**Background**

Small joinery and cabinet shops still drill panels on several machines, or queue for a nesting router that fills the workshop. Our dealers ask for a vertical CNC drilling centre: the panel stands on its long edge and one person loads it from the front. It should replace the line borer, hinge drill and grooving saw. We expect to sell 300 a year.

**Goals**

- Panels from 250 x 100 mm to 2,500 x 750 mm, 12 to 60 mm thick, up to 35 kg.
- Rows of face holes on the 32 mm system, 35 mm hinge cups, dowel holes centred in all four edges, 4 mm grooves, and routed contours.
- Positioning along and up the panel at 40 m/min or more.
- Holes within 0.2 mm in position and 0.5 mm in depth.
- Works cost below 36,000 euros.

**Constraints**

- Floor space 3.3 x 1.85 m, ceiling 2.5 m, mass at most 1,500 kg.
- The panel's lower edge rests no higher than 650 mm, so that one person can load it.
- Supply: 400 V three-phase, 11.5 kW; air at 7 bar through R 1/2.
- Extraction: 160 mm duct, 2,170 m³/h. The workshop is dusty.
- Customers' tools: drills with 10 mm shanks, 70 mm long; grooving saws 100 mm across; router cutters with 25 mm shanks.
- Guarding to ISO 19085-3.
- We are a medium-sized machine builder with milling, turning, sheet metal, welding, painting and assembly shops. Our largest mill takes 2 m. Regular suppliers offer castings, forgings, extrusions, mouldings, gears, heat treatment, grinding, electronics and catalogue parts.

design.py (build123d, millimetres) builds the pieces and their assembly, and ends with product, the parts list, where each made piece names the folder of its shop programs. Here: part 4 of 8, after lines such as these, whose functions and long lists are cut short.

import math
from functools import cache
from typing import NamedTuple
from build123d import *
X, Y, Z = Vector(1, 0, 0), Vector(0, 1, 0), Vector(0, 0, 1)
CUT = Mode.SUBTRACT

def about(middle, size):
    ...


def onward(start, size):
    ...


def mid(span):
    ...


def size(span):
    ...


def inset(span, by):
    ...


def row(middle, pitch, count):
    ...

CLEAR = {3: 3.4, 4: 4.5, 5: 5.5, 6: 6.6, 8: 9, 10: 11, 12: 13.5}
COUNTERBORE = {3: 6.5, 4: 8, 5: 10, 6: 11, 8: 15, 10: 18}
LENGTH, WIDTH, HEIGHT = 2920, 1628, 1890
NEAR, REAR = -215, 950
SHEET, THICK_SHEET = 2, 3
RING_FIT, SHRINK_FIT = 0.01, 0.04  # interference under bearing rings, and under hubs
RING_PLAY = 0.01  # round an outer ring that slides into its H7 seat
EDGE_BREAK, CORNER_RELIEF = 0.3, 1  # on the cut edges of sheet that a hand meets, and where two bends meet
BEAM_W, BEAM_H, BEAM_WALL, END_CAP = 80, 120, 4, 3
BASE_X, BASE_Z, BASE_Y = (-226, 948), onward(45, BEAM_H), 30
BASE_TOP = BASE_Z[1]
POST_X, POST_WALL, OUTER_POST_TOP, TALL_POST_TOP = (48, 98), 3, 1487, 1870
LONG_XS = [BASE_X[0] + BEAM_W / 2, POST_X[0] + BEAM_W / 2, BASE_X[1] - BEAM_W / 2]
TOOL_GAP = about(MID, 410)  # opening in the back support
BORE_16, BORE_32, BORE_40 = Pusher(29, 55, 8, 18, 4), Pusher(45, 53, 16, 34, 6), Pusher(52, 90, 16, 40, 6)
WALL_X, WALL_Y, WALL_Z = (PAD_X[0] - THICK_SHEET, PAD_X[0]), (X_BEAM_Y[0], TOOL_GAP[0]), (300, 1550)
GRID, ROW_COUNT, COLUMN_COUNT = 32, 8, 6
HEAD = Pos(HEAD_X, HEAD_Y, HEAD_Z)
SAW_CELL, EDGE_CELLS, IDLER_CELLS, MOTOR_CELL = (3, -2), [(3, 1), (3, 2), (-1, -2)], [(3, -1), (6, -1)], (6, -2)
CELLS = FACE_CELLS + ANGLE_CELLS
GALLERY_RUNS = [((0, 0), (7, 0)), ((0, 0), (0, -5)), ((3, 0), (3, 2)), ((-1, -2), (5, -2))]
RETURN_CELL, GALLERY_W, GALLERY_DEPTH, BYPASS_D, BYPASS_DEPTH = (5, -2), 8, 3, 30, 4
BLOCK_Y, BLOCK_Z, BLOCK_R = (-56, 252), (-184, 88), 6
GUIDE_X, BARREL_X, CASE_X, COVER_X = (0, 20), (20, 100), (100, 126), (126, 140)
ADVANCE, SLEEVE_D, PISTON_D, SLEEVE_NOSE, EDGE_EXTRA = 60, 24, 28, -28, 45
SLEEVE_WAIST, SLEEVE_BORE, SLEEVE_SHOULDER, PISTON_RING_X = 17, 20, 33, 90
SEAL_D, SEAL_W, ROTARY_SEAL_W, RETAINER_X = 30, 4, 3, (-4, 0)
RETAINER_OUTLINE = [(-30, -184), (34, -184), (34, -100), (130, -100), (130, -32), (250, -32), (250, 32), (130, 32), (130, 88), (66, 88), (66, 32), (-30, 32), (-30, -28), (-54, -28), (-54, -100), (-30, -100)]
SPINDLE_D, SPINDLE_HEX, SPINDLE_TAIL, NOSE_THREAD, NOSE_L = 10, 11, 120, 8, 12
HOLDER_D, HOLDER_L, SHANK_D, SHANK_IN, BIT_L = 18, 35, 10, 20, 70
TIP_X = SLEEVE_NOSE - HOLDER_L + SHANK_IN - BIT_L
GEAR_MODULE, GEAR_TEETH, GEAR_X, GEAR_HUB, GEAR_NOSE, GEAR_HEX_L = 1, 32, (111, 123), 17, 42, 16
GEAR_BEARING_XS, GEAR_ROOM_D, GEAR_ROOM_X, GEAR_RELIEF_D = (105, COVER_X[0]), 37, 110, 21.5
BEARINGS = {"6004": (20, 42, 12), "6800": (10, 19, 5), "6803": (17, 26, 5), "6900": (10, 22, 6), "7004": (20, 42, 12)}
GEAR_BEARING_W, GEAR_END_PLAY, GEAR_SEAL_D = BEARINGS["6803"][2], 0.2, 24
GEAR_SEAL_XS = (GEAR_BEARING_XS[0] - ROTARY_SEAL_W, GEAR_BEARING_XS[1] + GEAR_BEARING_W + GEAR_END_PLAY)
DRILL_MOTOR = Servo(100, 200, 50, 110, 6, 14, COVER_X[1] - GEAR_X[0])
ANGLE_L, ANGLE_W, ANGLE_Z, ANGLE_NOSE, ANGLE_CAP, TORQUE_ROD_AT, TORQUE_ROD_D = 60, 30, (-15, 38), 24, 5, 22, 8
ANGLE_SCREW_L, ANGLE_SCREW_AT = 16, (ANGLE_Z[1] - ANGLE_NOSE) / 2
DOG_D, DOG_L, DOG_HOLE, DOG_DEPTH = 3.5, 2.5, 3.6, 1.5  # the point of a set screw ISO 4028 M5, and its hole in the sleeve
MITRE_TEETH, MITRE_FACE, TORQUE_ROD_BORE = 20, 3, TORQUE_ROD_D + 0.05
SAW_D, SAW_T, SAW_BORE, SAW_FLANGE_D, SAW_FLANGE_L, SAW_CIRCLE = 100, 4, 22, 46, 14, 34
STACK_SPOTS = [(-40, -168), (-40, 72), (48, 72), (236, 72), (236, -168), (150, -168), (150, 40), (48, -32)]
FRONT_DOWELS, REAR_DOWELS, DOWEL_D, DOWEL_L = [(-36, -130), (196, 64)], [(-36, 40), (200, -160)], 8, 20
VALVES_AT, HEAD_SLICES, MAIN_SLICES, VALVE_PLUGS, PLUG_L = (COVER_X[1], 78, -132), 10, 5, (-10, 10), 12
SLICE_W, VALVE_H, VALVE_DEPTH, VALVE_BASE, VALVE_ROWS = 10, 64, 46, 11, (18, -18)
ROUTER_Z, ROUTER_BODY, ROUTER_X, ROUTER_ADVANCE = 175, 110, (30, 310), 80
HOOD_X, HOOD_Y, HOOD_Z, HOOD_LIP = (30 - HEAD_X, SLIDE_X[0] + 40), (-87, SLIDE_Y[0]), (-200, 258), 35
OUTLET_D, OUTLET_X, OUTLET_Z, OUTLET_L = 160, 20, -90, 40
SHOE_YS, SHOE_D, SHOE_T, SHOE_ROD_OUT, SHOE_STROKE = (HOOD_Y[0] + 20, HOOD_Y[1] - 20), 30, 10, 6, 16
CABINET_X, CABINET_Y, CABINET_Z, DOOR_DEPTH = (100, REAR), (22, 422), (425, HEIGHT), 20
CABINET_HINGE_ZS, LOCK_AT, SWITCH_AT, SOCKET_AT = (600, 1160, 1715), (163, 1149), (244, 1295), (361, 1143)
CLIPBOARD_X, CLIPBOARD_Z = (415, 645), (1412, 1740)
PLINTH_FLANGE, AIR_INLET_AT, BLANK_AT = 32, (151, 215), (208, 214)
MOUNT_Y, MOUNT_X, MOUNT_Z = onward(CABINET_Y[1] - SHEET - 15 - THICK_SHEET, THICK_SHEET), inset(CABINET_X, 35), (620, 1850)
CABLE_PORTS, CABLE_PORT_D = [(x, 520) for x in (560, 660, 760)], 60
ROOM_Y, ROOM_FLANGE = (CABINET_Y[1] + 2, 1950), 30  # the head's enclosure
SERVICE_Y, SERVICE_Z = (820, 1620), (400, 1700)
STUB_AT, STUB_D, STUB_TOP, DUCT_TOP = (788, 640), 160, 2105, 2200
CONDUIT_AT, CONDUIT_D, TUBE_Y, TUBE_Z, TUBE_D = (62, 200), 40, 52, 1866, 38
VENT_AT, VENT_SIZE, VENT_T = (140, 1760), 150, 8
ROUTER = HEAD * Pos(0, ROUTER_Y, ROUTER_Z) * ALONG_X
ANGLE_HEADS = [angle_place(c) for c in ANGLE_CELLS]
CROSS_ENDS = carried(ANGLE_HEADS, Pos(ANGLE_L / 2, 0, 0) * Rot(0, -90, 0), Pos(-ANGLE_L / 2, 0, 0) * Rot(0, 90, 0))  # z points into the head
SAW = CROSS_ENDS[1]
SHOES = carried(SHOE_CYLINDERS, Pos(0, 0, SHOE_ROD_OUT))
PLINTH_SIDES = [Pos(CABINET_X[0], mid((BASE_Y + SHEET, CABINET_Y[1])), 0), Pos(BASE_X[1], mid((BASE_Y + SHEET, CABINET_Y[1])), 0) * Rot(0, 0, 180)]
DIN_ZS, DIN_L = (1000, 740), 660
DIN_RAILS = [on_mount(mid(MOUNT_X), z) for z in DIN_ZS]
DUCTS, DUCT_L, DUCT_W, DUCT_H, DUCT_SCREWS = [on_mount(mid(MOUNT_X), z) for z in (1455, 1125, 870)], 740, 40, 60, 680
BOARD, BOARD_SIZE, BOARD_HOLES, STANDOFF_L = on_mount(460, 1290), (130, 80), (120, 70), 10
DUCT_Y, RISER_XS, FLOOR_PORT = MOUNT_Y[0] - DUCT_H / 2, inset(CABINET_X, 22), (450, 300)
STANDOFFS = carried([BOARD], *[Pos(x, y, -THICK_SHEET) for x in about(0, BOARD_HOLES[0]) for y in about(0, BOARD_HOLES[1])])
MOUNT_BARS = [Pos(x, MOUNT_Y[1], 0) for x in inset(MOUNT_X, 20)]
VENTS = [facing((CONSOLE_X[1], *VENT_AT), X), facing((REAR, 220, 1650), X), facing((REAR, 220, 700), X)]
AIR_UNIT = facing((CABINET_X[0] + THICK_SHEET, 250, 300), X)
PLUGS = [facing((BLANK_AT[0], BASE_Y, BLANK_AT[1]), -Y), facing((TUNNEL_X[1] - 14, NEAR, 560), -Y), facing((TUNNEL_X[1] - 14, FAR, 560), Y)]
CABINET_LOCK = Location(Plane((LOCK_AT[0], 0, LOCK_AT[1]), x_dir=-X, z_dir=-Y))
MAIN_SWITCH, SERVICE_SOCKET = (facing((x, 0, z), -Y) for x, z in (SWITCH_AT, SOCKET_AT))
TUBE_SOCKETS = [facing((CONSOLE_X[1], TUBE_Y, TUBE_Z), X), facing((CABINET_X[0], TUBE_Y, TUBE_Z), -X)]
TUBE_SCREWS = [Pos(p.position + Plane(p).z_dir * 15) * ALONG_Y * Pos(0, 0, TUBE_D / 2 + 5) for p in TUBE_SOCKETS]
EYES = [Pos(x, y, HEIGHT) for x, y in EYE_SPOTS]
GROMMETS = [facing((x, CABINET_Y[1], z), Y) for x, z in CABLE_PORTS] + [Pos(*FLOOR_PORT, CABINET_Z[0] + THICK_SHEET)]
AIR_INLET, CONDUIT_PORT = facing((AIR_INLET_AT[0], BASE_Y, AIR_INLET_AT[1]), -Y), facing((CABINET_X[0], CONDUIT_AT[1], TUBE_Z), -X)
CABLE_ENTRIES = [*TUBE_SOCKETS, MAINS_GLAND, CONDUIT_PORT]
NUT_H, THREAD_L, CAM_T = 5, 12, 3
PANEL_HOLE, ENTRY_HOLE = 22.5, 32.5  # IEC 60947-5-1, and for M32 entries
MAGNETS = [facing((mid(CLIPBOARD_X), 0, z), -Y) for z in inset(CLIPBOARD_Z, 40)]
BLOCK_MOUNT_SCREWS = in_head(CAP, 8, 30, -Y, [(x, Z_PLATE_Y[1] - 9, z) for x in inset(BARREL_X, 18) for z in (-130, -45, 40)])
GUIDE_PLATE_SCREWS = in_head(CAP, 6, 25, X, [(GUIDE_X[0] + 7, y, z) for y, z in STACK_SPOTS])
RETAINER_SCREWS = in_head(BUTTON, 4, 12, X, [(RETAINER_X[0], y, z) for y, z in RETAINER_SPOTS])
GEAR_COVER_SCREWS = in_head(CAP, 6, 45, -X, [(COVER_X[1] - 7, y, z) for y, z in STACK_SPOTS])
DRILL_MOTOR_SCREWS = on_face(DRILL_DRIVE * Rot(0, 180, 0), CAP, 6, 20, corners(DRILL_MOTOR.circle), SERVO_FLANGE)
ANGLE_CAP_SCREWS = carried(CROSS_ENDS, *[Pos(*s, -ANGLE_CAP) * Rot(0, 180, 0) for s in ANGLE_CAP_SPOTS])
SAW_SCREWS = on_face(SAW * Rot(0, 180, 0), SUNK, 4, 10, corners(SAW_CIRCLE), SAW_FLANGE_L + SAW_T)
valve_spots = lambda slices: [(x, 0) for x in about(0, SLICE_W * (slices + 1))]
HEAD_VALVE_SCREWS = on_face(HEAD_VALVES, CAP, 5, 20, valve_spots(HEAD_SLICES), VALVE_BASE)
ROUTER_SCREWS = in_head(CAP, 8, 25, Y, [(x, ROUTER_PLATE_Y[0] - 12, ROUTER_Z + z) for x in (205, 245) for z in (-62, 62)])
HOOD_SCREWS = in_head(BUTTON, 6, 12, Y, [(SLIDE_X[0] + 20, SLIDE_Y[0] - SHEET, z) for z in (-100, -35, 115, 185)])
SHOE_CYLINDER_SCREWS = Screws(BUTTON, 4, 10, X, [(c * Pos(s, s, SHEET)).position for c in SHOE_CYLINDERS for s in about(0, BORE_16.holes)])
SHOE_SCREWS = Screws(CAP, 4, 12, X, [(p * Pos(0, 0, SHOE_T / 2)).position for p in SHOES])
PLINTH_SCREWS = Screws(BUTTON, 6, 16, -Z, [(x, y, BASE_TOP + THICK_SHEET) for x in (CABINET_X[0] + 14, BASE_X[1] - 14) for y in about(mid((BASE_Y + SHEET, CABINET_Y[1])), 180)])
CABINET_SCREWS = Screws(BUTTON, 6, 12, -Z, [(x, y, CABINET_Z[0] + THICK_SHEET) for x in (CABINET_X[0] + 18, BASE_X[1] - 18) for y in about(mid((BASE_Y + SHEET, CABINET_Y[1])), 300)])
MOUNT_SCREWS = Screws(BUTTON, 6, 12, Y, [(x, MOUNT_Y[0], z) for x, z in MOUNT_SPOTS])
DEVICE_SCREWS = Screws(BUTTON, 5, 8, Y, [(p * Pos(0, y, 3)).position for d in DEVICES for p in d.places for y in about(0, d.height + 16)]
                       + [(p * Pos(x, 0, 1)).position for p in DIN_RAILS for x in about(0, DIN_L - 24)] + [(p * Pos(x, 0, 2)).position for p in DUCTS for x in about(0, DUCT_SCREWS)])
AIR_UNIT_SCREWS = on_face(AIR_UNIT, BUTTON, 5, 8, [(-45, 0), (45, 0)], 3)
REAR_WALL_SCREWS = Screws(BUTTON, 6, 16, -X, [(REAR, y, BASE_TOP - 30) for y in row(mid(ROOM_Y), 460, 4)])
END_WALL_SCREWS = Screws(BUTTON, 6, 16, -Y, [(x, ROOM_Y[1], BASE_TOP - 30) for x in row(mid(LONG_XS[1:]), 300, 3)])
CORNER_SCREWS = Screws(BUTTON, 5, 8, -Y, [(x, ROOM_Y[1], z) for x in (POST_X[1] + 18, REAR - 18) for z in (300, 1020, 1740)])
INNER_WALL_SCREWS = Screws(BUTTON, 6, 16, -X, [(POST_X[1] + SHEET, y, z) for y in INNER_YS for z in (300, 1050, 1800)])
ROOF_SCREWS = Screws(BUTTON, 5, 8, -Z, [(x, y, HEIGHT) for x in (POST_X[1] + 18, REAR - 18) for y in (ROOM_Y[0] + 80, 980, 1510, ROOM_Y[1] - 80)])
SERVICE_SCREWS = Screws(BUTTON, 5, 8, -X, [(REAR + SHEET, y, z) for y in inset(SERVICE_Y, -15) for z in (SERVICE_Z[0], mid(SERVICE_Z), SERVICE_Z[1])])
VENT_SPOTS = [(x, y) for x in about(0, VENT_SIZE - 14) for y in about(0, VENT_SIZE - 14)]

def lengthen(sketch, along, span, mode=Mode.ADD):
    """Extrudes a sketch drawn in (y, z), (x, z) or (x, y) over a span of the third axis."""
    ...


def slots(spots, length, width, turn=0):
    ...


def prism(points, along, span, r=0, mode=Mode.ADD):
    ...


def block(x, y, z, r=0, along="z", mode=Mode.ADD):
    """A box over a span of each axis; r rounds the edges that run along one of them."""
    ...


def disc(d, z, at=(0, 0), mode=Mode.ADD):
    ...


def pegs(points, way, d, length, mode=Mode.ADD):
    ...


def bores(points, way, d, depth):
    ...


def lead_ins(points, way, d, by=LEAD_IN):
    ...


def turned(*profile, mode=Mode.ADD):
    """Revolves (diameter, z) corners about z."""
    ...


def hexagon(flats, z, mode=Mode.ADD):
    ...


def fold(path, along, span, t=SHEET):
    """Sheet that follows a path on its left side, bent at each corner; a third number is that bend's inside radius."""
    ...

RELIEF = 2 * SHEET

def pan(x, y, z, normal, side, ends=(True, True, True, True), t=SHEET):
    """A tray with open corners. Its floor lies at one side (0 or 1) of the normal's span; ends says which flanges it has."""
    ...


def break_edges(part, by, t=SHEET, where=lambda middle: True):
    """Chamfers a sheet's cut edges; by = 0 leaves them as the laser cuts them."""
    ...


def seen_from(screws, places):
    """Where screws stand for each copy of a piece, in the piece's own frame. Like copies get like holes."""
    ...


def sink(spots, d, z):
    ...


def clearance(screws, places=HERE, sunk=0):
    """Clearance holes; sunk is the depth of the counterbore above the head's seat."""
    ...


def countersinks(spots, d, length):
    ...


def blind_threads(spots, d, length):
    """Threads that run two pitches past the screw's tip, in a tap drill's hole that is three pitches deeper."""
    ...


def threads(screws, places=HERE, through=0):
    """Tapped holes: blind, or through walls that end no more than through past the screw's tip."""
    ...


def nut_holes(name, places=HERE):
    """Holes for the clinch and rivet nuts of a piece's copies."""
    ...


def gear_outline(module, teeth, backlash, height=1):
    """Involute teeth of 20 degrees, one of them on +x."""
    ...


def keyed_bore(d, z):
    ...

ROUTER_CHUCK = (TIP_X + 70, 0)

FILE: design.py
def make_router():
    f = about(0, ROUTER_BODY)
    with BuildPart() as part:
        block(f, f, ROUTER_X, 6)
        for at in row(0, 10, 8):  # cooling fins
            for side in f:
                block(about(side, 16), about(at - 4, 5), inset(ROUTER_X, 12), mode=CUT)
            block(about(at, 5), about(f[0], 16), inset(ROUTER_X, 12), mode=CUT)
        block(about(0, 142), (f[1] - 12, f[1]), (190, 260), 4, "y")
        turned((0, 1), (70, 1), (90, 10), (90, ROUTER_X[0]), (0, ROUTER_X[0]))
        disc(ROUTER_BODY - 10, onward(ROUTER_X[1], 30))  # fan cowl
        pegs([(0, 0, ROUTER_X[1] + 15)], -Y, 22, ROUTER_BODY / 2 + 20)  # M23 plug
        disc(40.1, (0, 80), mode=CUT)
        clearance(ROUTER_SCREWS, [ROUTER])
    return part.part


def make_router_shaft():
    with BuildPart() as part:
        a, b = ROUTER_CHUCK
        turned((25, a), (42, a), (50, a + 8), (50, b), (40, b), (40, 80), (0, 80), (0, a + 35), (25, a + 35))
    return part.part


def fluted(d, z, hand):
    """Two twisted flutes with a centre point."""
    with BuildSketch() as section:
        Circle(d / 2)
        with Locations((0, 0.42 * d), (0, -0.42 * d)):
            Circle(0.3 * d, mode=CUT)
    add(Solid.extrude_linear_with_rotation(section.sketch.face().moved(Pos(0, 0, z[0] + 1)), (0, 0, 0), (0, 0, size(z) - 1), hand * 40 * size(z) / d))
    turned((0, z[0]), (0.2 * d, z[0] + 1), (0, z[0] + 1))


def make_cutter():
    with BuildPart() as part:
        disc(25, (ROUTER_CHUCK[0] - 4, ROUTER_CHUCK[0] + 35))
        fluted(20, (TIP_X, ROUTER_CHUCK[0] - 4), 1)
    return part.part


# ---------------------------------------------------------------- drill block
def axes(cells, x):
    return [(x, i * GRID, j * GRID) for i, j in cells]


def stack_plate(x):
    block(x, BLOCK_Y, BLOCK_Z, BLOCK_R, "x")


def dowel_holes(x, way, depth):
    bores([(x, y, z) for y, z in (FRONT_DOWELS if x <= BARREL_X[0] else REAR_DOWELS)], way, DOWEL_D, depth)


def torque_rod_holes(x):
    spots = [(HEAD.inverse() * p * Pos(TORQUE_ROD_AT, 0, 0)).position for p in ANGLE_HEADS]
    bores([(x[0], p.Y, p.Z) for p in spots], X, TORQUE_ROD_BORE if x == GUIDE_X else TORQUE_ROD_D + 1, size(x))


def make_guide_plate():
    """Guides the sleeves. The gallery on its back feeds the air that holds them back."""
    with BuildPart() as part:
        stack_plate(GUIDE_X)
        bores(axes(CELLS, GUIDE_X[0]), X, SLEEVE_D, size(GUIDE_X))
        bores(axes(CELLS, GUIDE_X[0]), X, SEAL_D, SEAL_W)
        with BuildSketch() as gallery:
            for a, b in GALLERY_RUNS:
                SlotCenterPoint((Vector(a) + Vector(b)) * GRID / 2, Vector(b) * GRID, GALLERY_W)
        lengthen(gallery.sketch, "x", (GUIDE_X[1] - GALLERY_DEPTH, GUIDE_X[1]), CUT)
        bores(axes([RETURN_CELL], GUIDE_X[0]), X, 5, size(GUIDE_X))
        torque_rod_holes(GUIDE_X)
        dowel_holes(GUIDE_X[0], X, size(GUIDE_X))
        clearance(GUIDE_PLATE_SCREWS, [HEAD], sunk=10)
        threads(RETAINER_SCREWS, [HEAD])
    return part.part


def make_retainer():
    """Holds the sleeves' seals in against the air."""
    with BuildPart() as part:
        prism(RETAINER_OUTLINE, "x", RETAINER_X, 5)
        bores(axes(CELLS, RETAINER_X[0]), X, SLEEVE_D + 1, size(RETAINER_X))
        bores([(RETAINER_X[0], *STACK_SPOTS[-1])], X, COUNTERBORE[6], size(RETAINER_X))
        torque_rod_holes(RETAINER_X)
        clearance(RETAINER_SCREWS, [HEAD])
    return part.part


def make_barrel_block():
    """The counterbore of each barrel leads the gallery's air round a piston that is forward."""
    with BuildPart() as part:
        stack_plate(BARREL_X)
        bores(axes(CELLS, BARREL_X[0]), X, PISTON_D, size(BARREL_X))
        bores(axes(CELLS, BARREL_X[0]), X, BYPASS_D, BYPASS_DEPTH)
        lead_ins(axes(CELLS, BARREL_X[1]), -X, PISTON_D)
        torque_rod_holes(BARREL_X)
        dowel_holes(BARREL_X[0], X, DOWEL_L / 2 + 1)
        dowel_holes(BARREL_X[1], -X, DOWEL_L / 2 + 1)
        for screws in (GUIDE_PLATE_SCREWS, GEAR_COVER_SCREWS, BLOCK_MOUNT_SCREWS):
            threads(screws, [HEAD])
    return part.part


GEARED_CELLS = CELLS + IDLER_CELLS
SLEEVE_SEAT, CROSS_SEAT = (BEARINGS[name][1] - RING_FIT for name in ("6800", "6900"))
# Each gear has both its bearings pressed on beforehand; their outer rings slide into case and cover, each up to a shoulder
GEAR_SEAT = BEARINGS["6803"][1] + RING_PLAY
GEAR_JOURNAL, SPINDLE_JOURNAL, SLEEVE_ROD = GEAR_HUB + RING_FIT, SPINDLE_D + RING_FIT, SLEEVE_D - 0.05
IDLER_JOURNALS = [onward(x, GEAR_BEARING_W) for x in GEAR_BEARING_XS]
SEALED_JOURNALS = [(GEAR_SEAL_XS[0] - 0.5, GEAR_ROOM_X), (COVER_X[0], GEAR_SEAL_XS[1] + ROTARY_SEAL_W + 0.5)]


def make_gear_case():
    with BuildPart() as part:
        stack_plate(CASE_X)
        with BuildSketch() as room:
            with Locations(*[(i * GRID, j * GRID) for i, j in GEARED_CELLS + [MOTOR_CELL]]):
                Circle(GEAR_ROOM_D / 2)
        lengthen(room.sketch, "x", (GEAR_ROOM_X, CASE_X[1]), CUT)
        bores(axes(GEARED_CELLS, GEAR_BEARING_XS[0]), X, GEAR_SEAT, GEAR_BEARING_W)
        lead_ins(axes(GEARED_CELLS, GEAR_ROOM_X), -X, GEAR_SEAT)
        bores(axes(CELLS, GEAR_SEAL_XS[0]), X, GEAR_SEAL_D, ROTARY_SEAL_W)
        bores(axes(GEARED_CELLS, CASE_X[0]), X, GEAR_RELIEF_D, 10)
        dowel_holes(CASE_X[0], X, size(CASE_X))
        clearance(GEAR_COVER_SCREWS, [HEAD])
    return part.part


def make_gear_cover():
    """Each port feeds one piston through its hollow gear; a seal at each end of the gear keeps the air out of the gear room."""
    with BuildPart() as part:
        stack_plate(COVER_X)
        seat = GEAR_BEARING_W + GEAR_END_PLAY
        bores(axes(GEARED_CELLS, COVER_X[0]), X, GEAR_SEAT, seat)
        lead_ins(axes(GEARED_CELLS, COVER_X[0]), X, GEAR_SEAT)
        bores(axes(CELLS, GEAR_SEAL_XS[1]), X, GEAR_SEAL_D, ROTARY_SEAL_W)
        for cells, depth in ((CELLS, seat + ROTARY_SEAL_W), (IDLER_CELLS, seat)):
            bores(axes(cells, COVER_X[0]), X, GEAR_RELIEF_D, depth + 1)
        bores(axes(CELLS, COVER_X[0]), X, 5, size(COVER_X))
        bores(axes([MOTOR_CELL], COVER_X[0]), X, GEAR_ROOM_D - 1, size(COVER_X))
        bores(axes([MOTOR_CELL], COVER_X[1]), -X, DRILL_MOTOR.pilot, 4)
        dowel_holes(COVER_X[0], X, size(COVER_X))
        clearance(GEAR_COVER_SCREWS, [HEAD], sunk=10)
        threads(DRILL_MOTOR_SCREWS, [HEAD], through=5)
        threads(HEAD_VALVE_SCREWS, [HEAD], through=7)
    return part.part


PISTON_X, SPINDLE_BEARING_W = GUIDE_X[1] + ADVANCE, BEARINGS["6800"][2]
SPINDLE_SHOULDER = SLEEVE_SHOULDER + SPINDLE_BEARING_W


def make_sleeve(extra):
    """Piston and spindle housing in one; z runs as the head's x."""
    front, back, piston, width = SLEEVE_NOSE - extra, BARREL_X[1], PISTON_X, SPINDLE_BEARING_W
    rod, head, (g0, g1), root = SLEEVE_ROD, PISTON_D - 0.1, about(PISTON_RING_X, 2.8), PISTON_D - 3.4
    with BuildPart() as part:
        turned((SLEEVE_SEAT, front), (rod - 1, front), (rod, front + 1), (rod, piston), (head, piston), (head, g0), (root, g0), (root, g1), (head, g1), (head, back - 1), (head - 1, back),
               (SLEEVE_BORE, back), (SLEEVE_BORE, SLEEVE_SHOULDER + width + 1), (SLEEVE_SEAT, SLEEVE_SHOULDER + width), (SLEEVE_SEAT, SLEEVE_SHOULDER), (SLEEVE_WAIST, SLEEVE_SHOULDER),
               (SLEEVE_WAIST, front + width), (SLEEVE_SEAT, front + width))
        bores([(-rod / 2, 0, front + ANGLE_SCREW_AT)], X, DOG_HOLE, DOG_DEPTH)  # keeps an angle head on
    return part.part


def threaded_nose(z, way):
    """The corners of an M8 end that stands out from a shoulder at z, tip first."""
    d, tip = NOSE_THREAD, z + way * NOSE_L
    return [(0, tip), (d - 2, tip), (d, tip - way), (d, z + way * 2.5), (d - 1.8, z + way * 2.5), (d - 1.8, z), (SPINDLE_D - 0.6, z), (SPINDLE_JOURNAL, z - way * 0.3)]


def make_spindle(extra):
    """Its hexagon slides in the gear, and is the shoulder of the rear bearing."""
    with BuildPart() as part:
        turned(*threaded_nose(SLEEVE_NOSE - extra, -1), (SPINDLE_JOURNAL, SPINDLE_SHOULDER), (0, SPINDLE_SHOULDER))
        hexagon(SPINDLE_HEX, (SPINDLE_SHOULDER, SPINDLE_TAIL))
    return part.part


def gear_blank(front, journals):
    (start, a), (b, end) = journals
    slim, collar = GEAR_HUB - 0.4, GEAR_HUB + 2.6
    snout = [(slim, front), (slim, start - 1)] if front < start else [(GEAR_HUB - 0.6, front)]
    turned((0, front), *snout, (GEAR_JOURNAL, start + 0.3), (GEAR_JOURNAL, a), (collar, a), (collar, b), (GEAR_JOURNAL, b), (GEAR_JOURNAL, end - 0.3), (GEAR_HUB - 0.6, end), (0, end))
    lengthen(gear_outline(GEAR_MODULE, GEAR_TEETH, 0.08), "z", GEAR_X)


def make_spindle_gear():
    with BuildPart() as part:
        gear_blank(GEAR_NOSE, SEALED_JOURNALS)
        disc(SPINDLE_HEX + 2, (GEAR_NOSE + GEAR_HEX_L, COVER_X[1]), mode=CUT)
        hexagon(SPINDLE_HEX + 0.1, onward(GEAR_NOSE, GEAR_HEX_L), CUT)
        bores([(0, 0, CASE_X[0] - 5)], X, 3.5, GEAR_HUB)  # lets the air through to the piston
    return part.part


def make_idler():
    with BuildPart() as part:
        gear_blank(GEAR_BEARING_XS[0], IDLER_JOURNALS)
    return part.part


MOTOR_PINION_Z = (DRILL_MOTOR.reach - size(GEAR_X), DRILL_MOTOR.reach)


def make_motor_pinion():
    with BuildPart() as part:
        lengthen(gear_outline(GEAR_MODULE, GEAR_TEETH, 0.08), "z", MOTOR_PINION_Z)
        keyed_bore(DRILL_MOTOR.shaft, MOTOR_PINION_Z)
    return part.part


SET_SCREW_Z, SHANK_FLAT = -26, 4


def make_holder():
    """Takes a 10 mm shank with a flat, and clamps the bearings' inner rings.

    It is tightened to 12 N m with thread lock, so one hand of thread serves both ways of turning
    """
    with BuildPart() as part:
        turned((NOSE_THREAD, 0), (12.5, 0), (12.5, -1), (HOLDER_D, -1), (HOLDER_D, 1 - HOLDER_L), (HOLDER_D - 2, -HOLDER_L), (SHANK_D + 0.6, -HOLDER_L), (SHANK_D, 0.3 - HOLDER_L), (SHANK_D, SHANK_IN - HOLDER_L), (NOSE_THREAD, SHANK_IN - HOLDER_L))
        bores([(0, 0, SET_SCREW_Z)], X, 5, HOLDER_D)
        bores([(-HOLDER_D / 2, 0, -8)], X, 3.5, 3)  # for a pin spanner
    return part.part

def bit_shank():
    end = SHANK_IN - HOLDER_L
    disc(SHANK_D - 0.02, (end - 27, end))
    block((SHANK_FLAT, SHANK_D), about(0, SHANK_D), (end - SHANK_IN + 2, end), mode=CUT)
    return end - BIT_L, end - 27


def make_bit(hand):
    with BuildPart() as part:
        fluted(8, bit_shank(), hand)
    return part.part


def make_cup_cutter():
    with BuildPart() as part:
        tip, neck = bit_shank()
        disc(9, (tip + 12, neck))
        turned((0, tip), (3, tip + 2), (35, tip + 2), (35, tip + 12), (0, tip + 12))
        for side in (1, -1):
            prism([(4 * side, 3 * side), (20 * side, 3 * side), (20 * side, 20 * side), (4 * side, 20 * side)], "z", (tip, tip + 12), mode=CUT)
    return part.part


def make_angle_housing():
    """Fits on a sleeve's nose; the mitre gears meet at its origin."""
    with BuildPart() as part:
        block(about(0, ANGLE_L), about(0, ANGLE_W), ANGLE_Z)
        bores([(-ANGLE_L / 2, 0, 0)], X, CROSS_SEAT, ANGLE_L)
        disc(SLEEVE_D, (ANGLE_NOSE, ANGLE_Z[1]), mode=CUT)
        lead_ins([(0, 0, ANGLE_Z[1])], -Z, SLEEVE_D)
        disc(BEARINGS["6900"][1] - 0.2, (0, ANGLE_NOSE), mode=CUT)
        disc(TORQUE_ROD_BORE, (ANGLE_NOSE - 2, ANGLE_Z[1]), (TORQUE_ROD_AT, 0), CUT)
        bores([(0, 0, ANGLE_NOSE + ANGLE_SCREW_AT)], -X, 5, ANGLE_L)
        blind_threads(seen_from(ANGLE_CAP_SCREWS[:4], ANGLE_HEADS[:1]), 3, 12)
    return part.part


def make_angle_cap():
    with BuildPart() as part:
        block(about(0, ANGLE_W), about(0, ANGLE_W), (-ANGLE_CAP, 0))
        disc(HOLDER_D + 1, (-ANGLE_CAP, 0), mode=CUT)
        countersinks(seen_from(ANGLE_CAP_SCREWS[:2], CROSS_ENDS[:1]), 3, ANGLE_CAP)
    return part.part


MITRE_HEEL = GEAR_MODULE * MITRE_TEETH / 2


def make_cross_spindle():
    end, toe = ANGLE_L / 2, MITRE_HEEL - MITRE_FACE
    with BuildPart() as part:
        turned(*threaded_nose(-end, -1), (SPINDLE_JOURNAL, -ANGLE_NOSE), (13, -ANGLE_NOSE), (13, toe), (SPINDLE_JOURNAL, toe), *threaded_nose(end, 1)[::-1])
    return part.part


def make_mitre_gear(bore):
    """Straight bevel gear, 1:1; its cone's apex is the origin."""
    toe = MITRE_HEEL - MITRE_FACE
    teeth = gear_outline(GEAR_MODULE, MITRE_TEETH, 0.3, height=1.1)
    with BuildPart() as part:
        loft([Pos(0, 0, z) * teeth.scale(z / MITRE_HEEL) for z in (toe, MITRE_HEEL)], ruled=True)
        turned((0, toe), (2 * MITRE_HEEL + 1.2, toe), (2 * MITRE_HEEL + 1.2, MITRE_HEEL - 0.6), (2 * MITRE_HEEL, MITRE_HEEL), (0, MITRE_HEEL), mode=Mode.INTERSECT)
        turned((0, MITRE_HEEL), (16, MITRE_HEEL), (16, ANGLE_NOSE - 2), (12.6, ANGLE_NOSE - 1), (12.6, ANGLE_NOSE), (0, ANGLE_NOSE))
        disc(bore, (toe, ANGLE_NOSE), mode=CUT)
    return part.part


def make_saw_flange():
    a, b = -SAW_FLANGE_L, -SAW_FLANGE_L - SAW_T
    with BuildPart() as part:
        turned((NOSE_THREAD, 0), (12.5, 0), (12.5, -1), (HOLDER_D, -1), (HOLDER_D, -7), (SAW_FLANGE_D, -7), (SAW_FLANGE_D, a), (SAW_BORE - 0.04, a), (SAW_BORE - 0.04, b + 0.5), (SAW_BORE - 1, b), (NOSE_THREAD, b))
        threads(SAW_SCREWS, [SAW], through=1.5)
    return part.part


def make_saw_blade():
    polar = lambda r, a: (r * math.cos(math.radians(a)), r * math.sin(math.radians(a)))
    z = (-SAW_FLANGE_L - SAW_T, -SAW_FLANGE_L)
    with BuildPart() as part:
        prism([polar(SAW_D / 2 - drop, a + turn) for a in range(0, 360, 18) for drop, turn in ((0, 0), (2, 9), (7, 14), (6, 18))], "z", z)
        disc(SAW_BORE, z, mode=CUT)
        countersinks(seen_from(SAW_SCREWS, [SAW]), 4, SAW_T)
    return part.part


def make_fitting():
    with BuildPart() as part:
        hexagon(9, (0, 7))
        disc(8.6, (7, 16))
        disc(5, (-4, 0))
        disc(4, (3, 16), mode=CUT)
        disc(2.5, (-4, 3), mode=CUT)
    return part.part


def make_valves(slices):
    """Each slice has two outlets."""
    xs = row(0, SLICE_W, slices)
    with BuildPart() as part:
        block(about(0, SLICE_W * slices + 22), about(0, VALVE_H), (0, VALVE_BASE))
        for x in xs:
            block(about(x, SLICE_W - 1), about(0, VALVE_H - 4), (VALVE_BASE, VALVE_DEPTH))
        bores([(x, y, VALVE_DEPTH) for x in xs for y in VALVE_ROWS], -Z, 4.1, 8)
        pegs([(x, 0, VALVE_DEPTH) for x in VALVE_PLUGS], Z, 9, PLUG_L)  # bus plug and air supply
        bores([(x, y, 0) for x, y in valve_spots(slices)], Z, CLEAR[5], VALVE_BASE)
    return part.part


# ---------------------------------------------------------------- dust hood
HOOD_INSIDE = inset(HOOD_Z, SHEET)


def make_hood_side(far):
    with BuildPart() as part:
        if far:
            fold([(HOOD_X[1], HOOD_Y[1]), (HOOD_X[0], HOOD_Y[1]), (HOOD_X[0], HOOD_Y[1] - HOOD_LIP)], "z", HOOD_INSIDE)
            clearance(HOOD_SCREWS, [HEAD])
        else:
            fold([(HOOD_X[0], HOOD_Y[0] + HOOD_LIP), (HOOD_X[0], HOOD_Y[0]), (OUTLET_X + OUTLET_D / 2 + 18, HOOD_Y[0])], "z", HOOD_INSIDE)
            bores([(OUTLET_X, HOOD_Y[0], OUTLET_Z)], Y, OUTLET_D - 2 * SHEET, SHEET)
        clearance(SHOE_CYLINDER_SCREWS, [HEAD])
        bores([(HOOD_X[0], SHOE_YS[far], 0)], X, BORE_16.rod + 1, SHEET)
    return part.part


def make_hood_roof():
    with BuildPart() as part:
        block(HOOD_X, HOOD_Y, (0, SHEET), RELIEF)
    return part.part


def make_shoe():
    with BuildPart() as part:
        turned((0, 0), (SHOE_D, 0), (SHOE_D, SHOE_T - 2), (SHOE_D - 6, SHOE_T), (0, SHOE_T))
        clearance(SHOE_SCREWS, SHOES[:1], sunk=SHOE_T)
    return part.part


# ---------------------------------------------------------------- control cabinet
def make_plinth_side(edge=EDGE_BREAK):
    with BuildPart() as part:
        fold([(PLINTH_FLANGE, CABINET_Z[0]), (0, CABINET_Z[0]), (0, BASE_TOP), (PLINTH_FLANGE, BASE_TOP)], "y", about(0, CABINET_Y[1] - BASE_Y - SHEET), THICK_SHEET)
        break_edges(part, edge, THICK_SHEET)
        clearance(PLINTH_SCREWS, PLINTH_SIDES[:1])
        nut_holes("Plinth side", PLINTH_SIDES)
    return part.part


def make_plinth_panel(edge=EDGE_BREAK):
    with BuildPart() as part:
        block((CABINET_X[0], BASE_X[1]), onward(BASE_Y, SHEET), (BASE_TOP + 3, CABINET_Z[0]), 2, "y")
        sink([AIR_INLET], 21.5, (-SHEET, 0))
        sink(PLUGS[:1], 12, (-SHEET, 0))
        break_edges(part, edge)
    return part.part


CABINET_RETURN, VENT_CUT = 25, VENT_SIZE - 25


def vent_holes(*which):
    for k in which:
        with Locations(VENTS[k]):
            Box(VENT_CUT, VENT_CUT, 2 * SHEET, mode=CUT)


def make_cabinet_shell(edge=EDGE_BREAK):
    (x0, x1), (y0, y1) = CABINET_X, CABINET_Y
    with BuildPart() as part:
        fold([(x1 - CABINET_RETURN, y0), (x1, y0), (x1, y1), (x0, y1), (x0, y0), (x0 + CABINET_RETURN, y0)], "z", CABINET_Z)
        break_edges(part, edge)
        sink(GROMMETS[:-1], CABLE_PORT_D, (-SHEET, 0))
        sink(CABLE_ENTRIES[1:], ENTRY_HOLE, (-SHEET, 0))
        vent_holes(1, 2)
        nut_holes("Cabinet shell")
    return part.part


def make_cabinet_end(top, edge=EDGE_BREAK):
    (x0, x1), (y0, y1) = inset(CABINET_X, SHEET), inset(CABINET_Y, SHEET)
    a, b = inset(CABINET_X, CABINET_RETURN + 0.5)
    z = (CABINET_Z[1] - THICK_SHEET, CABINET_Z[1]) if top else onward(CABINET_Z[0], THICK_SHEET)
    with BuildPart() as part:
        prism([(a, CABINET_Y[0]), (b, CABINET_Y[0]), (b, y0), (x1, y0, SHEET), (x1, y1, SHEET), (x0, y1, SHEET), (x0, y0, SHEET), (a, y0)], "z", z)
        if top:
            sink(EYES, CLEAR[12], (-THICK_SHEET, 0))
        else:
            clearance(CABINET_SCREWS)
            disc(CABLE_PORT_D, z, FLOOR_PORT, CUT)
        break_edges(part, edge, THICK_SHEET, lambda p: abs(p.Z - CABINET_Z[top]) < 1)  # on its outer face
    return part.part


SILL_H, GASKET_W = 22, 15


def make_sill():
    """With the shell's returns, the two sills make a frame for the door's gasket."""
    with BuildPart() as part:
        block(inset(CABINET_X, CABINET_RETURN), onward(CABINET_Y[0], SHEET), (0, SILL_H))
    return part.part


def make_gasket():
    """Hollow D section, 22.5 high when free; the shut door squeezes it to 20. It is drawn solid"""
    x, y, z = inset(CABINET_X, 7), (SHEET, CABINET_Y[0] + 1), inset(CABINET_Z, 7)
    with BuildPart() as part:
        block(x, y, z, GASKET_W + 5, "y")
        block(inset(x, GASKET_W), y, inset(z, GASKET_W), 5, "y", CUT)
    return part.part


def make_cabinet_door(edge=EDGE_BREAK):
    with BuildPart() as part:
        pan(CABINET_X, (0, DOOR_DEPTH), CABINET_Z, "y", 0)
        for z in CABINET_HINGE_ZS:  # the door shuts on these
            block(onward(CABINET_X[0], SHEET), (DOOR_DEPTH, CABINET_Y[0]), about(z, 20))
        sink([CABINET_LOCK, MAIN_SWITCH, SERVICE_SOCKET], PANEL_HOLE, (-SHEET, 0))
        break_edges(part, edge)
    return part.part


def make_pin_hinge(moving):
    """Weld-on lift-off hinge; the pin stands on the fixed half."""
    z, y = ((0.0, 40), (-12, -1)) if moving else ((-40, 0), (5, 16))
    with BuildPart() as part:
        disc(12, z, (6.5, 0))
        block((0, 6), (min(y[0], 0), max(y[1], 0)), z)
        disc(7.1 if moving else 7, (0, 26 if moving else 24), (6.5, 0), CUT if moving else Mode.ADD)
    return part.part


def make_lock_housing(depth):
    with BuildPart() as part:
        turned((12.1, -depth), (22, -depth), (22, 0), (28, 0), (26, 5), (16, 5), (16, -4), (12.1, -4))
        block((-8, -6), (-7.5, -6), (-depth - 3, -depth))  # stops the cam
    return part.part


def make_lock_spindle(depth):
    with BuildPart() as part:
        turned((0, -depth), (12, -depth), (12, -4), (15.8, -4), (15.8, -1), (8, -1), (8, 4), (0, 4))
        block(about(0, 7), about(0, 7), (0.2 - CAM_T - depth, -depth))
        disc(4, onward(-CAM_T - depth, 10), mode=CUT)
    return part.part


def make_lock_cam():
    with BuildPart() as part:
        block((-6, 49.5), (-6, 6), (-CAM_T, 0), 5.9)
        block(about(0, 7.05), about(0, 7.05), (-CAM_T, 0), mode=CUT)
        for side in (-1, 1):  # ramps draw the door onto its gasket
            prism([(1.5 * side, 0), (6 * side, 0), (6 * side, -2.5)], "x", (28, 50), mode=CUT)
        prism([(44, 0), (50, 0), (50, -2.8)], "y", (-6, 6), mode=CUT)
    return part.part


def make_ring_nut(d):
    with BuildPart() as part:
        disc(d + 7, (-SHEET - NUT_H, -SHEET))
        disc(d, (-SHEET - NUT_H, -SHEET), mode=CUT)
        with PolarLocations(d / 2 + 3.5, 6):
            Box(2.4, 4, 4 * NUT_H, mode=CUT)
    return part.part


def make_contact_block():
    """Clips onto the isolator's neck."""
    with BuildPart() as part:
        block(about(0, 54), about(0, 70), (-85, -25), 3)
        disc(22, (-70, -25), mode=CUT)
        bores([(x, y, -85) for x in row(0, 16, 3) for y in (-26, 26)], Z, 5.5, 8)
    return part.part


def make_earth_stud():
    with BuildPart() as part:
        block(about(0, 40), about(0, 40), (0, 2), 4)
        disc(6, (2, 14))
    return part.part


def make_switch_body():
    with BuildPart() as part:
        block(about(0, 85), about(0, 85), (0, 6), 4)
        turned((60, 6), (76, 6), (72, 16), (60, 16))
        disc(22, (-70, 0))
        disc(12.1, (-20, 6), mode=CUT)
    return part.part


def make_switch_handle():
    with BuildPart() as part:
        disc(12, (-20, 6))
        disc(59, (6, 17))
        block((-8, 8), (-40, 24), (17, 38), 6)
    return part.part


def make_panel_device(head_d, head_h, body_l, mushroom=0):
    """A device for a 22 mm panel hole."""
    with BuildPart() as part:
        turned((0, -body_l), (22, -body_l), (22, 0), (head_d, 0), (head_d - 2, head_h), (head_d - 8, head_h), (head_d - 8, head_h - 1), (0, head_h - 1))
        if mushroom:
            turned((0, head_h - 1), (18, head_h - 1), (18, head_h + 10), (mushroom, head_h + 10), (mushroom, head_h + 18), (mushroom - 14, head_h + 24), (0, head_h + 25))
    return part.part


def make_key_switch():
    with BuildPart() as part:
        turned((0, -30), (22, -30), (22, 0), (28, 0), (26, 14), (0, 14))
        block(about(0, 2.5), about(0, 8), (14, 22))
        block(about(0, 2.5), about(0, 22), (22, 42), 7, "x")
        block(about(0, 2.5), (8, 52), (27, 39), 5, "x")
    return part.part


def make_air_inlet():
    with BuildPart() as part:
        turned((10, -25), (21, -25), (21, 0), (46, 0), (46, 8), (26, 12), (26, 30), (22, 30), (22, 42), (10, 42))
        prism([(-24, -4), (-14, -2), (-22, 32), (-28, 30)], "z", (8, 14))  # shut-off lever
    return part.part


def make_plug():
    with BuildPart() as part:
        turned((0, 0), (10, 0), (10, -7), (11.4, -7), (12.6, -SHEET - 0.2), (11.8, -SHEET - 0.1), (11.8, 0), (22, 0), (20, 2), (0, 2.5))
    return part.part


def make_gland(bore, hole, flange, height):
    with BuildPart() as part:
        turned((bore, -THREAD_L), (hole, -THREAD_L), (hole, 0), (flange, 0), (flange, 0.5 * height), (flange - 6, height), (bore, height))
    return part.part


def make_tube_socket():
    with BuildPart() as part:
        turned((28, -THREAD_L), (32, -THREAD_L), (32, 0), (40, 0), (47, 6), (47, 22), (44, 28), (TUBE_D + 0.4, 28), (TUBE_D + 0.4, 8), (28, 8))
        sink(seen_from(TUBE_SCREWS[:1], TUBE_SOCKETS[:1]), 4, (-6, 1))
    return part.part


def make_conduit():
    """Corrugated conduit with its elbow; z = 0 is the elbow's axis."""
    length, reach = TUBE_Z - WALL_Z[1], CABINET_X[0] - CONDUIT_AT[0]
    ribs = [(CONDUIT_D - 4 * (k % 2), -length + 5 * k) for k in range(int(length - 25) // 5)]
    with BuildPart() as part:
        turned((0, -length), *ribs, (CONDUIT_D + 2, -25), (CONDUIT_D + 2, 16), (CONDUIT_D - 8, 21), (0, 21))
        pegs([(0, 0, 0)], X, 38, reach)
        pegs([(reach, 0, 0)], X, 32, THREAD_L)
        disc(30, (-length, 15), mode=CUT)
        bores([(0, 0, 0)], X, 27, reach + THREAD_L)
    return part.part


def make_eye_bolt():
    with BuildPart() as part:
        turned((0, -20), (12, -20), (12, 0), (30, 0), (26, 10), (0, 10))
        with Locations(Pos(0, 0, 31) * Rot(90, 0, 0)):
            Torus(21, 6)
    return part.part


def make_vent():
    f = about(0, VENT_SIZE)
    with BuildPart() as part:
        block(f, f, (0, VENT_T), 6)
        block(about(0, VENT_CUT - 0.6), about(0, VENT_CUT - 0.6), (-45, 0))
        for y in row(0, 12, 10):
            for x in (-32, 32):
                block(about(x, 58), about(y, 7), (1, VENT_T), mode=CUT)
        disc(VENT_CUT - 10, (-45, 1), mode=CUT)
        disc(40, (-45, -15))
        block(about(0, VENT_CUT - 0.6), about(0, 8), (-45, -40))
        bores([(x, y, 0) for x, y in VENT_SPOTS], Z, CLEAR[4], VENT_T)
    return part.part


def make_clipboard():
    with BuildPart() as part:
        block(CLIPBOARD_X, (-3, 0), CLIPBOARD_Z, 4, "y")
        sink(MAGNETS, 20.1, (0, 2))
    return part.part


def make_magnet():
    with BuildPart() as part:
        disc(20, (0, 2))
    return part.part


def make_clip():
    top = CLIPBOARD_Z[1]
    with BuildPart() as part:
        block(about(mid(CLIPBOARD_X), 90), (-9, -3), (top - 25, top - 3), 3, "y")
        block(about(mid(CLIPBOARD_X), 106), (-6, -3), (top - 16, top - 6), 3, "y")
        prism([(mid(CLIPBOARD_X) - 22, top - 4), (mid(CLIPBOARD_X) + 22, top - 4), (mid(CLIPBOARD_X), top + 10, 6)], "y", (-5, -3))
    return part.part


def make_mounting_bar():
    """Stiffens the cabinet's back, and carries the mounting plate."""
    with BuildPart() as part:
        block(about(0, 20), (0, CABINET_Y[1] - SHEET - MOUNT_Y[1]), MOUNT_Z)
        threads(MOUNT_SCREWS, MOUNT_BARS, through=7)
    return part.part


def make_mounting_plate():
    with BuildPart() as part:
        block(MOUNT_X, MOUNT_Y, MOUNT_Z, 4, "y")
        clearance(MOUNT_SCREWS)
        nut_holes("Mounting plate")
        sink(STANDOFFS, 4.2, (0, THICK_SHEET))
    return part.part


def make_device(device, fins):
    """A drive, filter or computer that is screwed to the mounting plate by two tabs."""
    w, h, d = about(0, device.width), about(0, device.height), device.depth
    with BuildPart() as part:
        block(w, h, (0, d), 2)
        block(inset(w, 6), inset(h, -16), (0, 3), 3)
        bores([(0, y, 0) for y in inset(h, -8)], Z, CLEAR[5], 3)
        for x in row(0, 9, fins):
            block(about(x, 5), h, (8, 0.35 * d), mode=CUT)
        for y in inset(h, 22):  # plugs
            block(inset(w, 12), about(y, 16), onward(d, 12))
        block(about(0, 0.5 * device.width), about(0.15 * device.height, 30), (d - 1.5, d), mode=CUT)
    return part.part


def make_din_rail():
    """EN 60715, 35 x 7.5."""
    side = [(13.5, 0), (13.5, 6.5), (17.5, 6.5), (17.5, 7.5), (12.5, 7.5), (12.5, 1)]
    with BuildPart() as part:
        prism(side + [(-y, z) for y, z in side[::-1]], "x", about(0, DIN_L))
        clearance(DEVICE_SCREWS, DIN_RAILS[:1])
    return part.part


def make_rail_device(device, poles):
    w, h, d = about(0, device.width), about(0, device.height), device.depth
    with BuildPart() as part:
        block(w, h, (3, 0.72 * d))
        block(w, about(0, device.height / 2), (3, d))
        block(w, about(0, 35), (0, 7.5), mode=CUT)
        xs = row(0, device.width / poles, poles)
        bores([(x, y, 0.72 * d) for x in xs for y in inset(h, 8)], -Z, 5.5, 8)  # terminals
        for x in xs[:-1]:
            block(about(x + device.width / poles / 2, 1), h, (d - 2, d), mode=CUT)
    return part.part


def make_duct():
    with BuildPart() as part:
        block(about(0, DUCT_L), about(0, DUCT_W), (0, DUCT_H))
        block(about(0, DUCT_L), about(0, DUCT_W - 4), (2, DUCT_H), mode=CUT)
        with Locations((0, 0, DUCT_H / 2 + 6)):
            with GridLocations(25, 0, 29, 1):
                Box(15, DUCT_W, DUCT_H - 12, mode=CUT)
        lengthen(slots([(x, 0) for x in about(0, DUCT_SCREWS)], 12, CLEAR[5]), "z", (0, 2), CUT)
    return part.part


def make_board():
    with BuildPart() as part:
        block(about(0, BOARD_SIZE[0]), about(0, BOARD_SIZE[1]), (0, 1.6))
        bores([(x, y, 0) for x in about(0, BOARD_HOLES[0]) for y in about(0, BOARD_HOLES[1])], Z, 3.2, 1.6)
    return part.part


def make_air_unit():
    """Filter, regulator and pressure switch; its y is up."""
    with BuildPart() as part:
        block(about(0, 110), about(0, 30), (0, 3), 3)
        block(about(0, 70), about(0, 44), (3, 50), 4)
        pegs([(0, -85, 27)], Y, 40, 63)
        pegs([(0, 22, 27)], Y, 34, 40)
        disc(36, (50, 62))
        clearance(AIR_UNIT_SCREWS, [AIR_UNIT])
    return part.part


# ---------------------------------------------------------------- enclosure of the head
ROOM_TOP, ROOM_LOW, ROOM_SKIRT = HEIGHT - SHEET, BASE_TOP + 3, BASE_TOP - 60
ROOM_END = ROOM_Y[1] - SHEET


def make_rear_wall(edge=EDGE_BREAK):
    with BuildPart() as part:
        pan((REAR - ROOM_FLANGE, REAR), (ROOM_Y[0], ROOM_END), (ROOM_LOW, ROOM_TOP), "x", 1, (False, True, False, True))
        block((REAR - SHEET, REAR), (ROOM_Y[0], ROOM_END - 10), (ROOM_SKIRT, ROOM_LOW))
        block((REAR - SHEET, REAR), SERVICE_Y, SERVICE_Z, 20, "x", CUT)
        clearance(REAR_WALL_SCREWS)
        nut_holes("Rear wall")
        break_edges(part, edge, where=lambda p: p.X > REAR - SHEET / 2)  # its inner skin and flanges lie inside the enclosure
    return part.part


def make_service_panel(edge=EDGE_BREAK):
    with BuildPart() as part:
        block(onward(REAR, SHEET), inset(SERVICE_Y, -30), inset(SERVICE_Z, -30), 10, "x")
        clearance(SERVICE_SCREWS)
        break_edges(part, edge)
    return part.part


def make_end_wall(edge=EDGE_BREAK):
    x0, x1, a, b = POST_X[1], REAR, LONG_XS[1] + BEAM_W / 2 + 3, LONG_XS[2] - BEAM_W / 2 - 3
    with BuildPart() as part:
        prism([(x0, ROOM_LOW), (a, ROOM_LOW), (a, ROOM_SKIRT), (b, ROOM_SKIRT), (b, ROOM_LOW), (x1, ROOM_LOW), (x1, ROOM_TOP), (x0, ROOM_TOP)], "y", (ROOM_END, ROOM_Y[1]), 2)
        clearance(END_WALL_SCREWS)
        clearance(CORNER_SCREWS)
        break_edges(part, edge)
    return part.part


INNER_PORT = (700, 235)


def make_inner_wall(far):
    y = (TOOL_GAP[1] + 5, ROOM_END) if far else (ROOM_Y[0], TOOL_GAP[0] - 5)
    with BuildPart() as part:
        pan(onward(POST_X[1], ROOM_FLANGE), y, (ROOM_LOW, ROOM_TOP), "x", 0, (False, bool(far), False, True))
        clearance(INNER_WALL_SCREWS)
        nut_holes("Infeed inner wall" if far else "Outfeed inner wall")
        if not far:
            block(onward(POST_X[1], SHEET), about(INNER_PORT[0], 200), about(INNER_PORT[1], 60), 25, "x", CUT)
    return part.part


def make_edge_guard():
    y, z = about(INNER_PORT[0], 200), about(INNER_PORT[1], 60)
    with BuildPart() as part:
        block(onward(POST_X[1] + SHEET, 2), inset(y, -5), inset(z, -5), 30, "x")
        block((POST_X[1] - 3, POST_X[1] + SHEET), y, z, 25, "x")
        block(about(POST_X[1], 10), inset(y, 2), inset(z, 2), 23, "x", CUT)
    return part.part


def make_roof(edge=EDGE_BREAK):
    with BuildPart() as part:
        block((POST_X[1], REAR), ROOM_Y, (ROOM_TOP, HEIGHT), 2)
        disc(STUB_D, (ROOM_TOP, HEIGHT), STUB_AT, CUT)
        clearance(ROOF_SCREWS)
        break_edges(part, edge)
    return part.part


CUFF_Z = (STUB_TOP - 70, STUB_TOP)


def make_duct_hose():
    ribs = [(STUB_D + 4 + 4 * (k % 2), z) for k, z in enumerate(range(STUB_TOP + 5, DUCT_TOP + 1, 6))]
    with BuildPart() as part:
        turned((STUB_D - 0.04, CUFF_Z[0]), (STUB_D + 4, CUFF_Z[0]), *ribs, (STUB_D - 0.04, ribs[-1][1]))
    return part.part


def make_cuff():
    with BuildPart() as part:
        a, b = CUFF_Z
        turned((STUB_D + 4, a), (STUB_D + 7, a), (STUB_D + 7, a + 8), (STUB_D + 11, a + 8), (STUB_D + 11, a + 20), (STUB_D + 7, a + 20), (STUB_D + 7, b), (STUB_D + 4, b))
        block(about(0, 30), onward(STUB_D / 2 + 4, 12), (a + 8, a + 20))
    return part.part
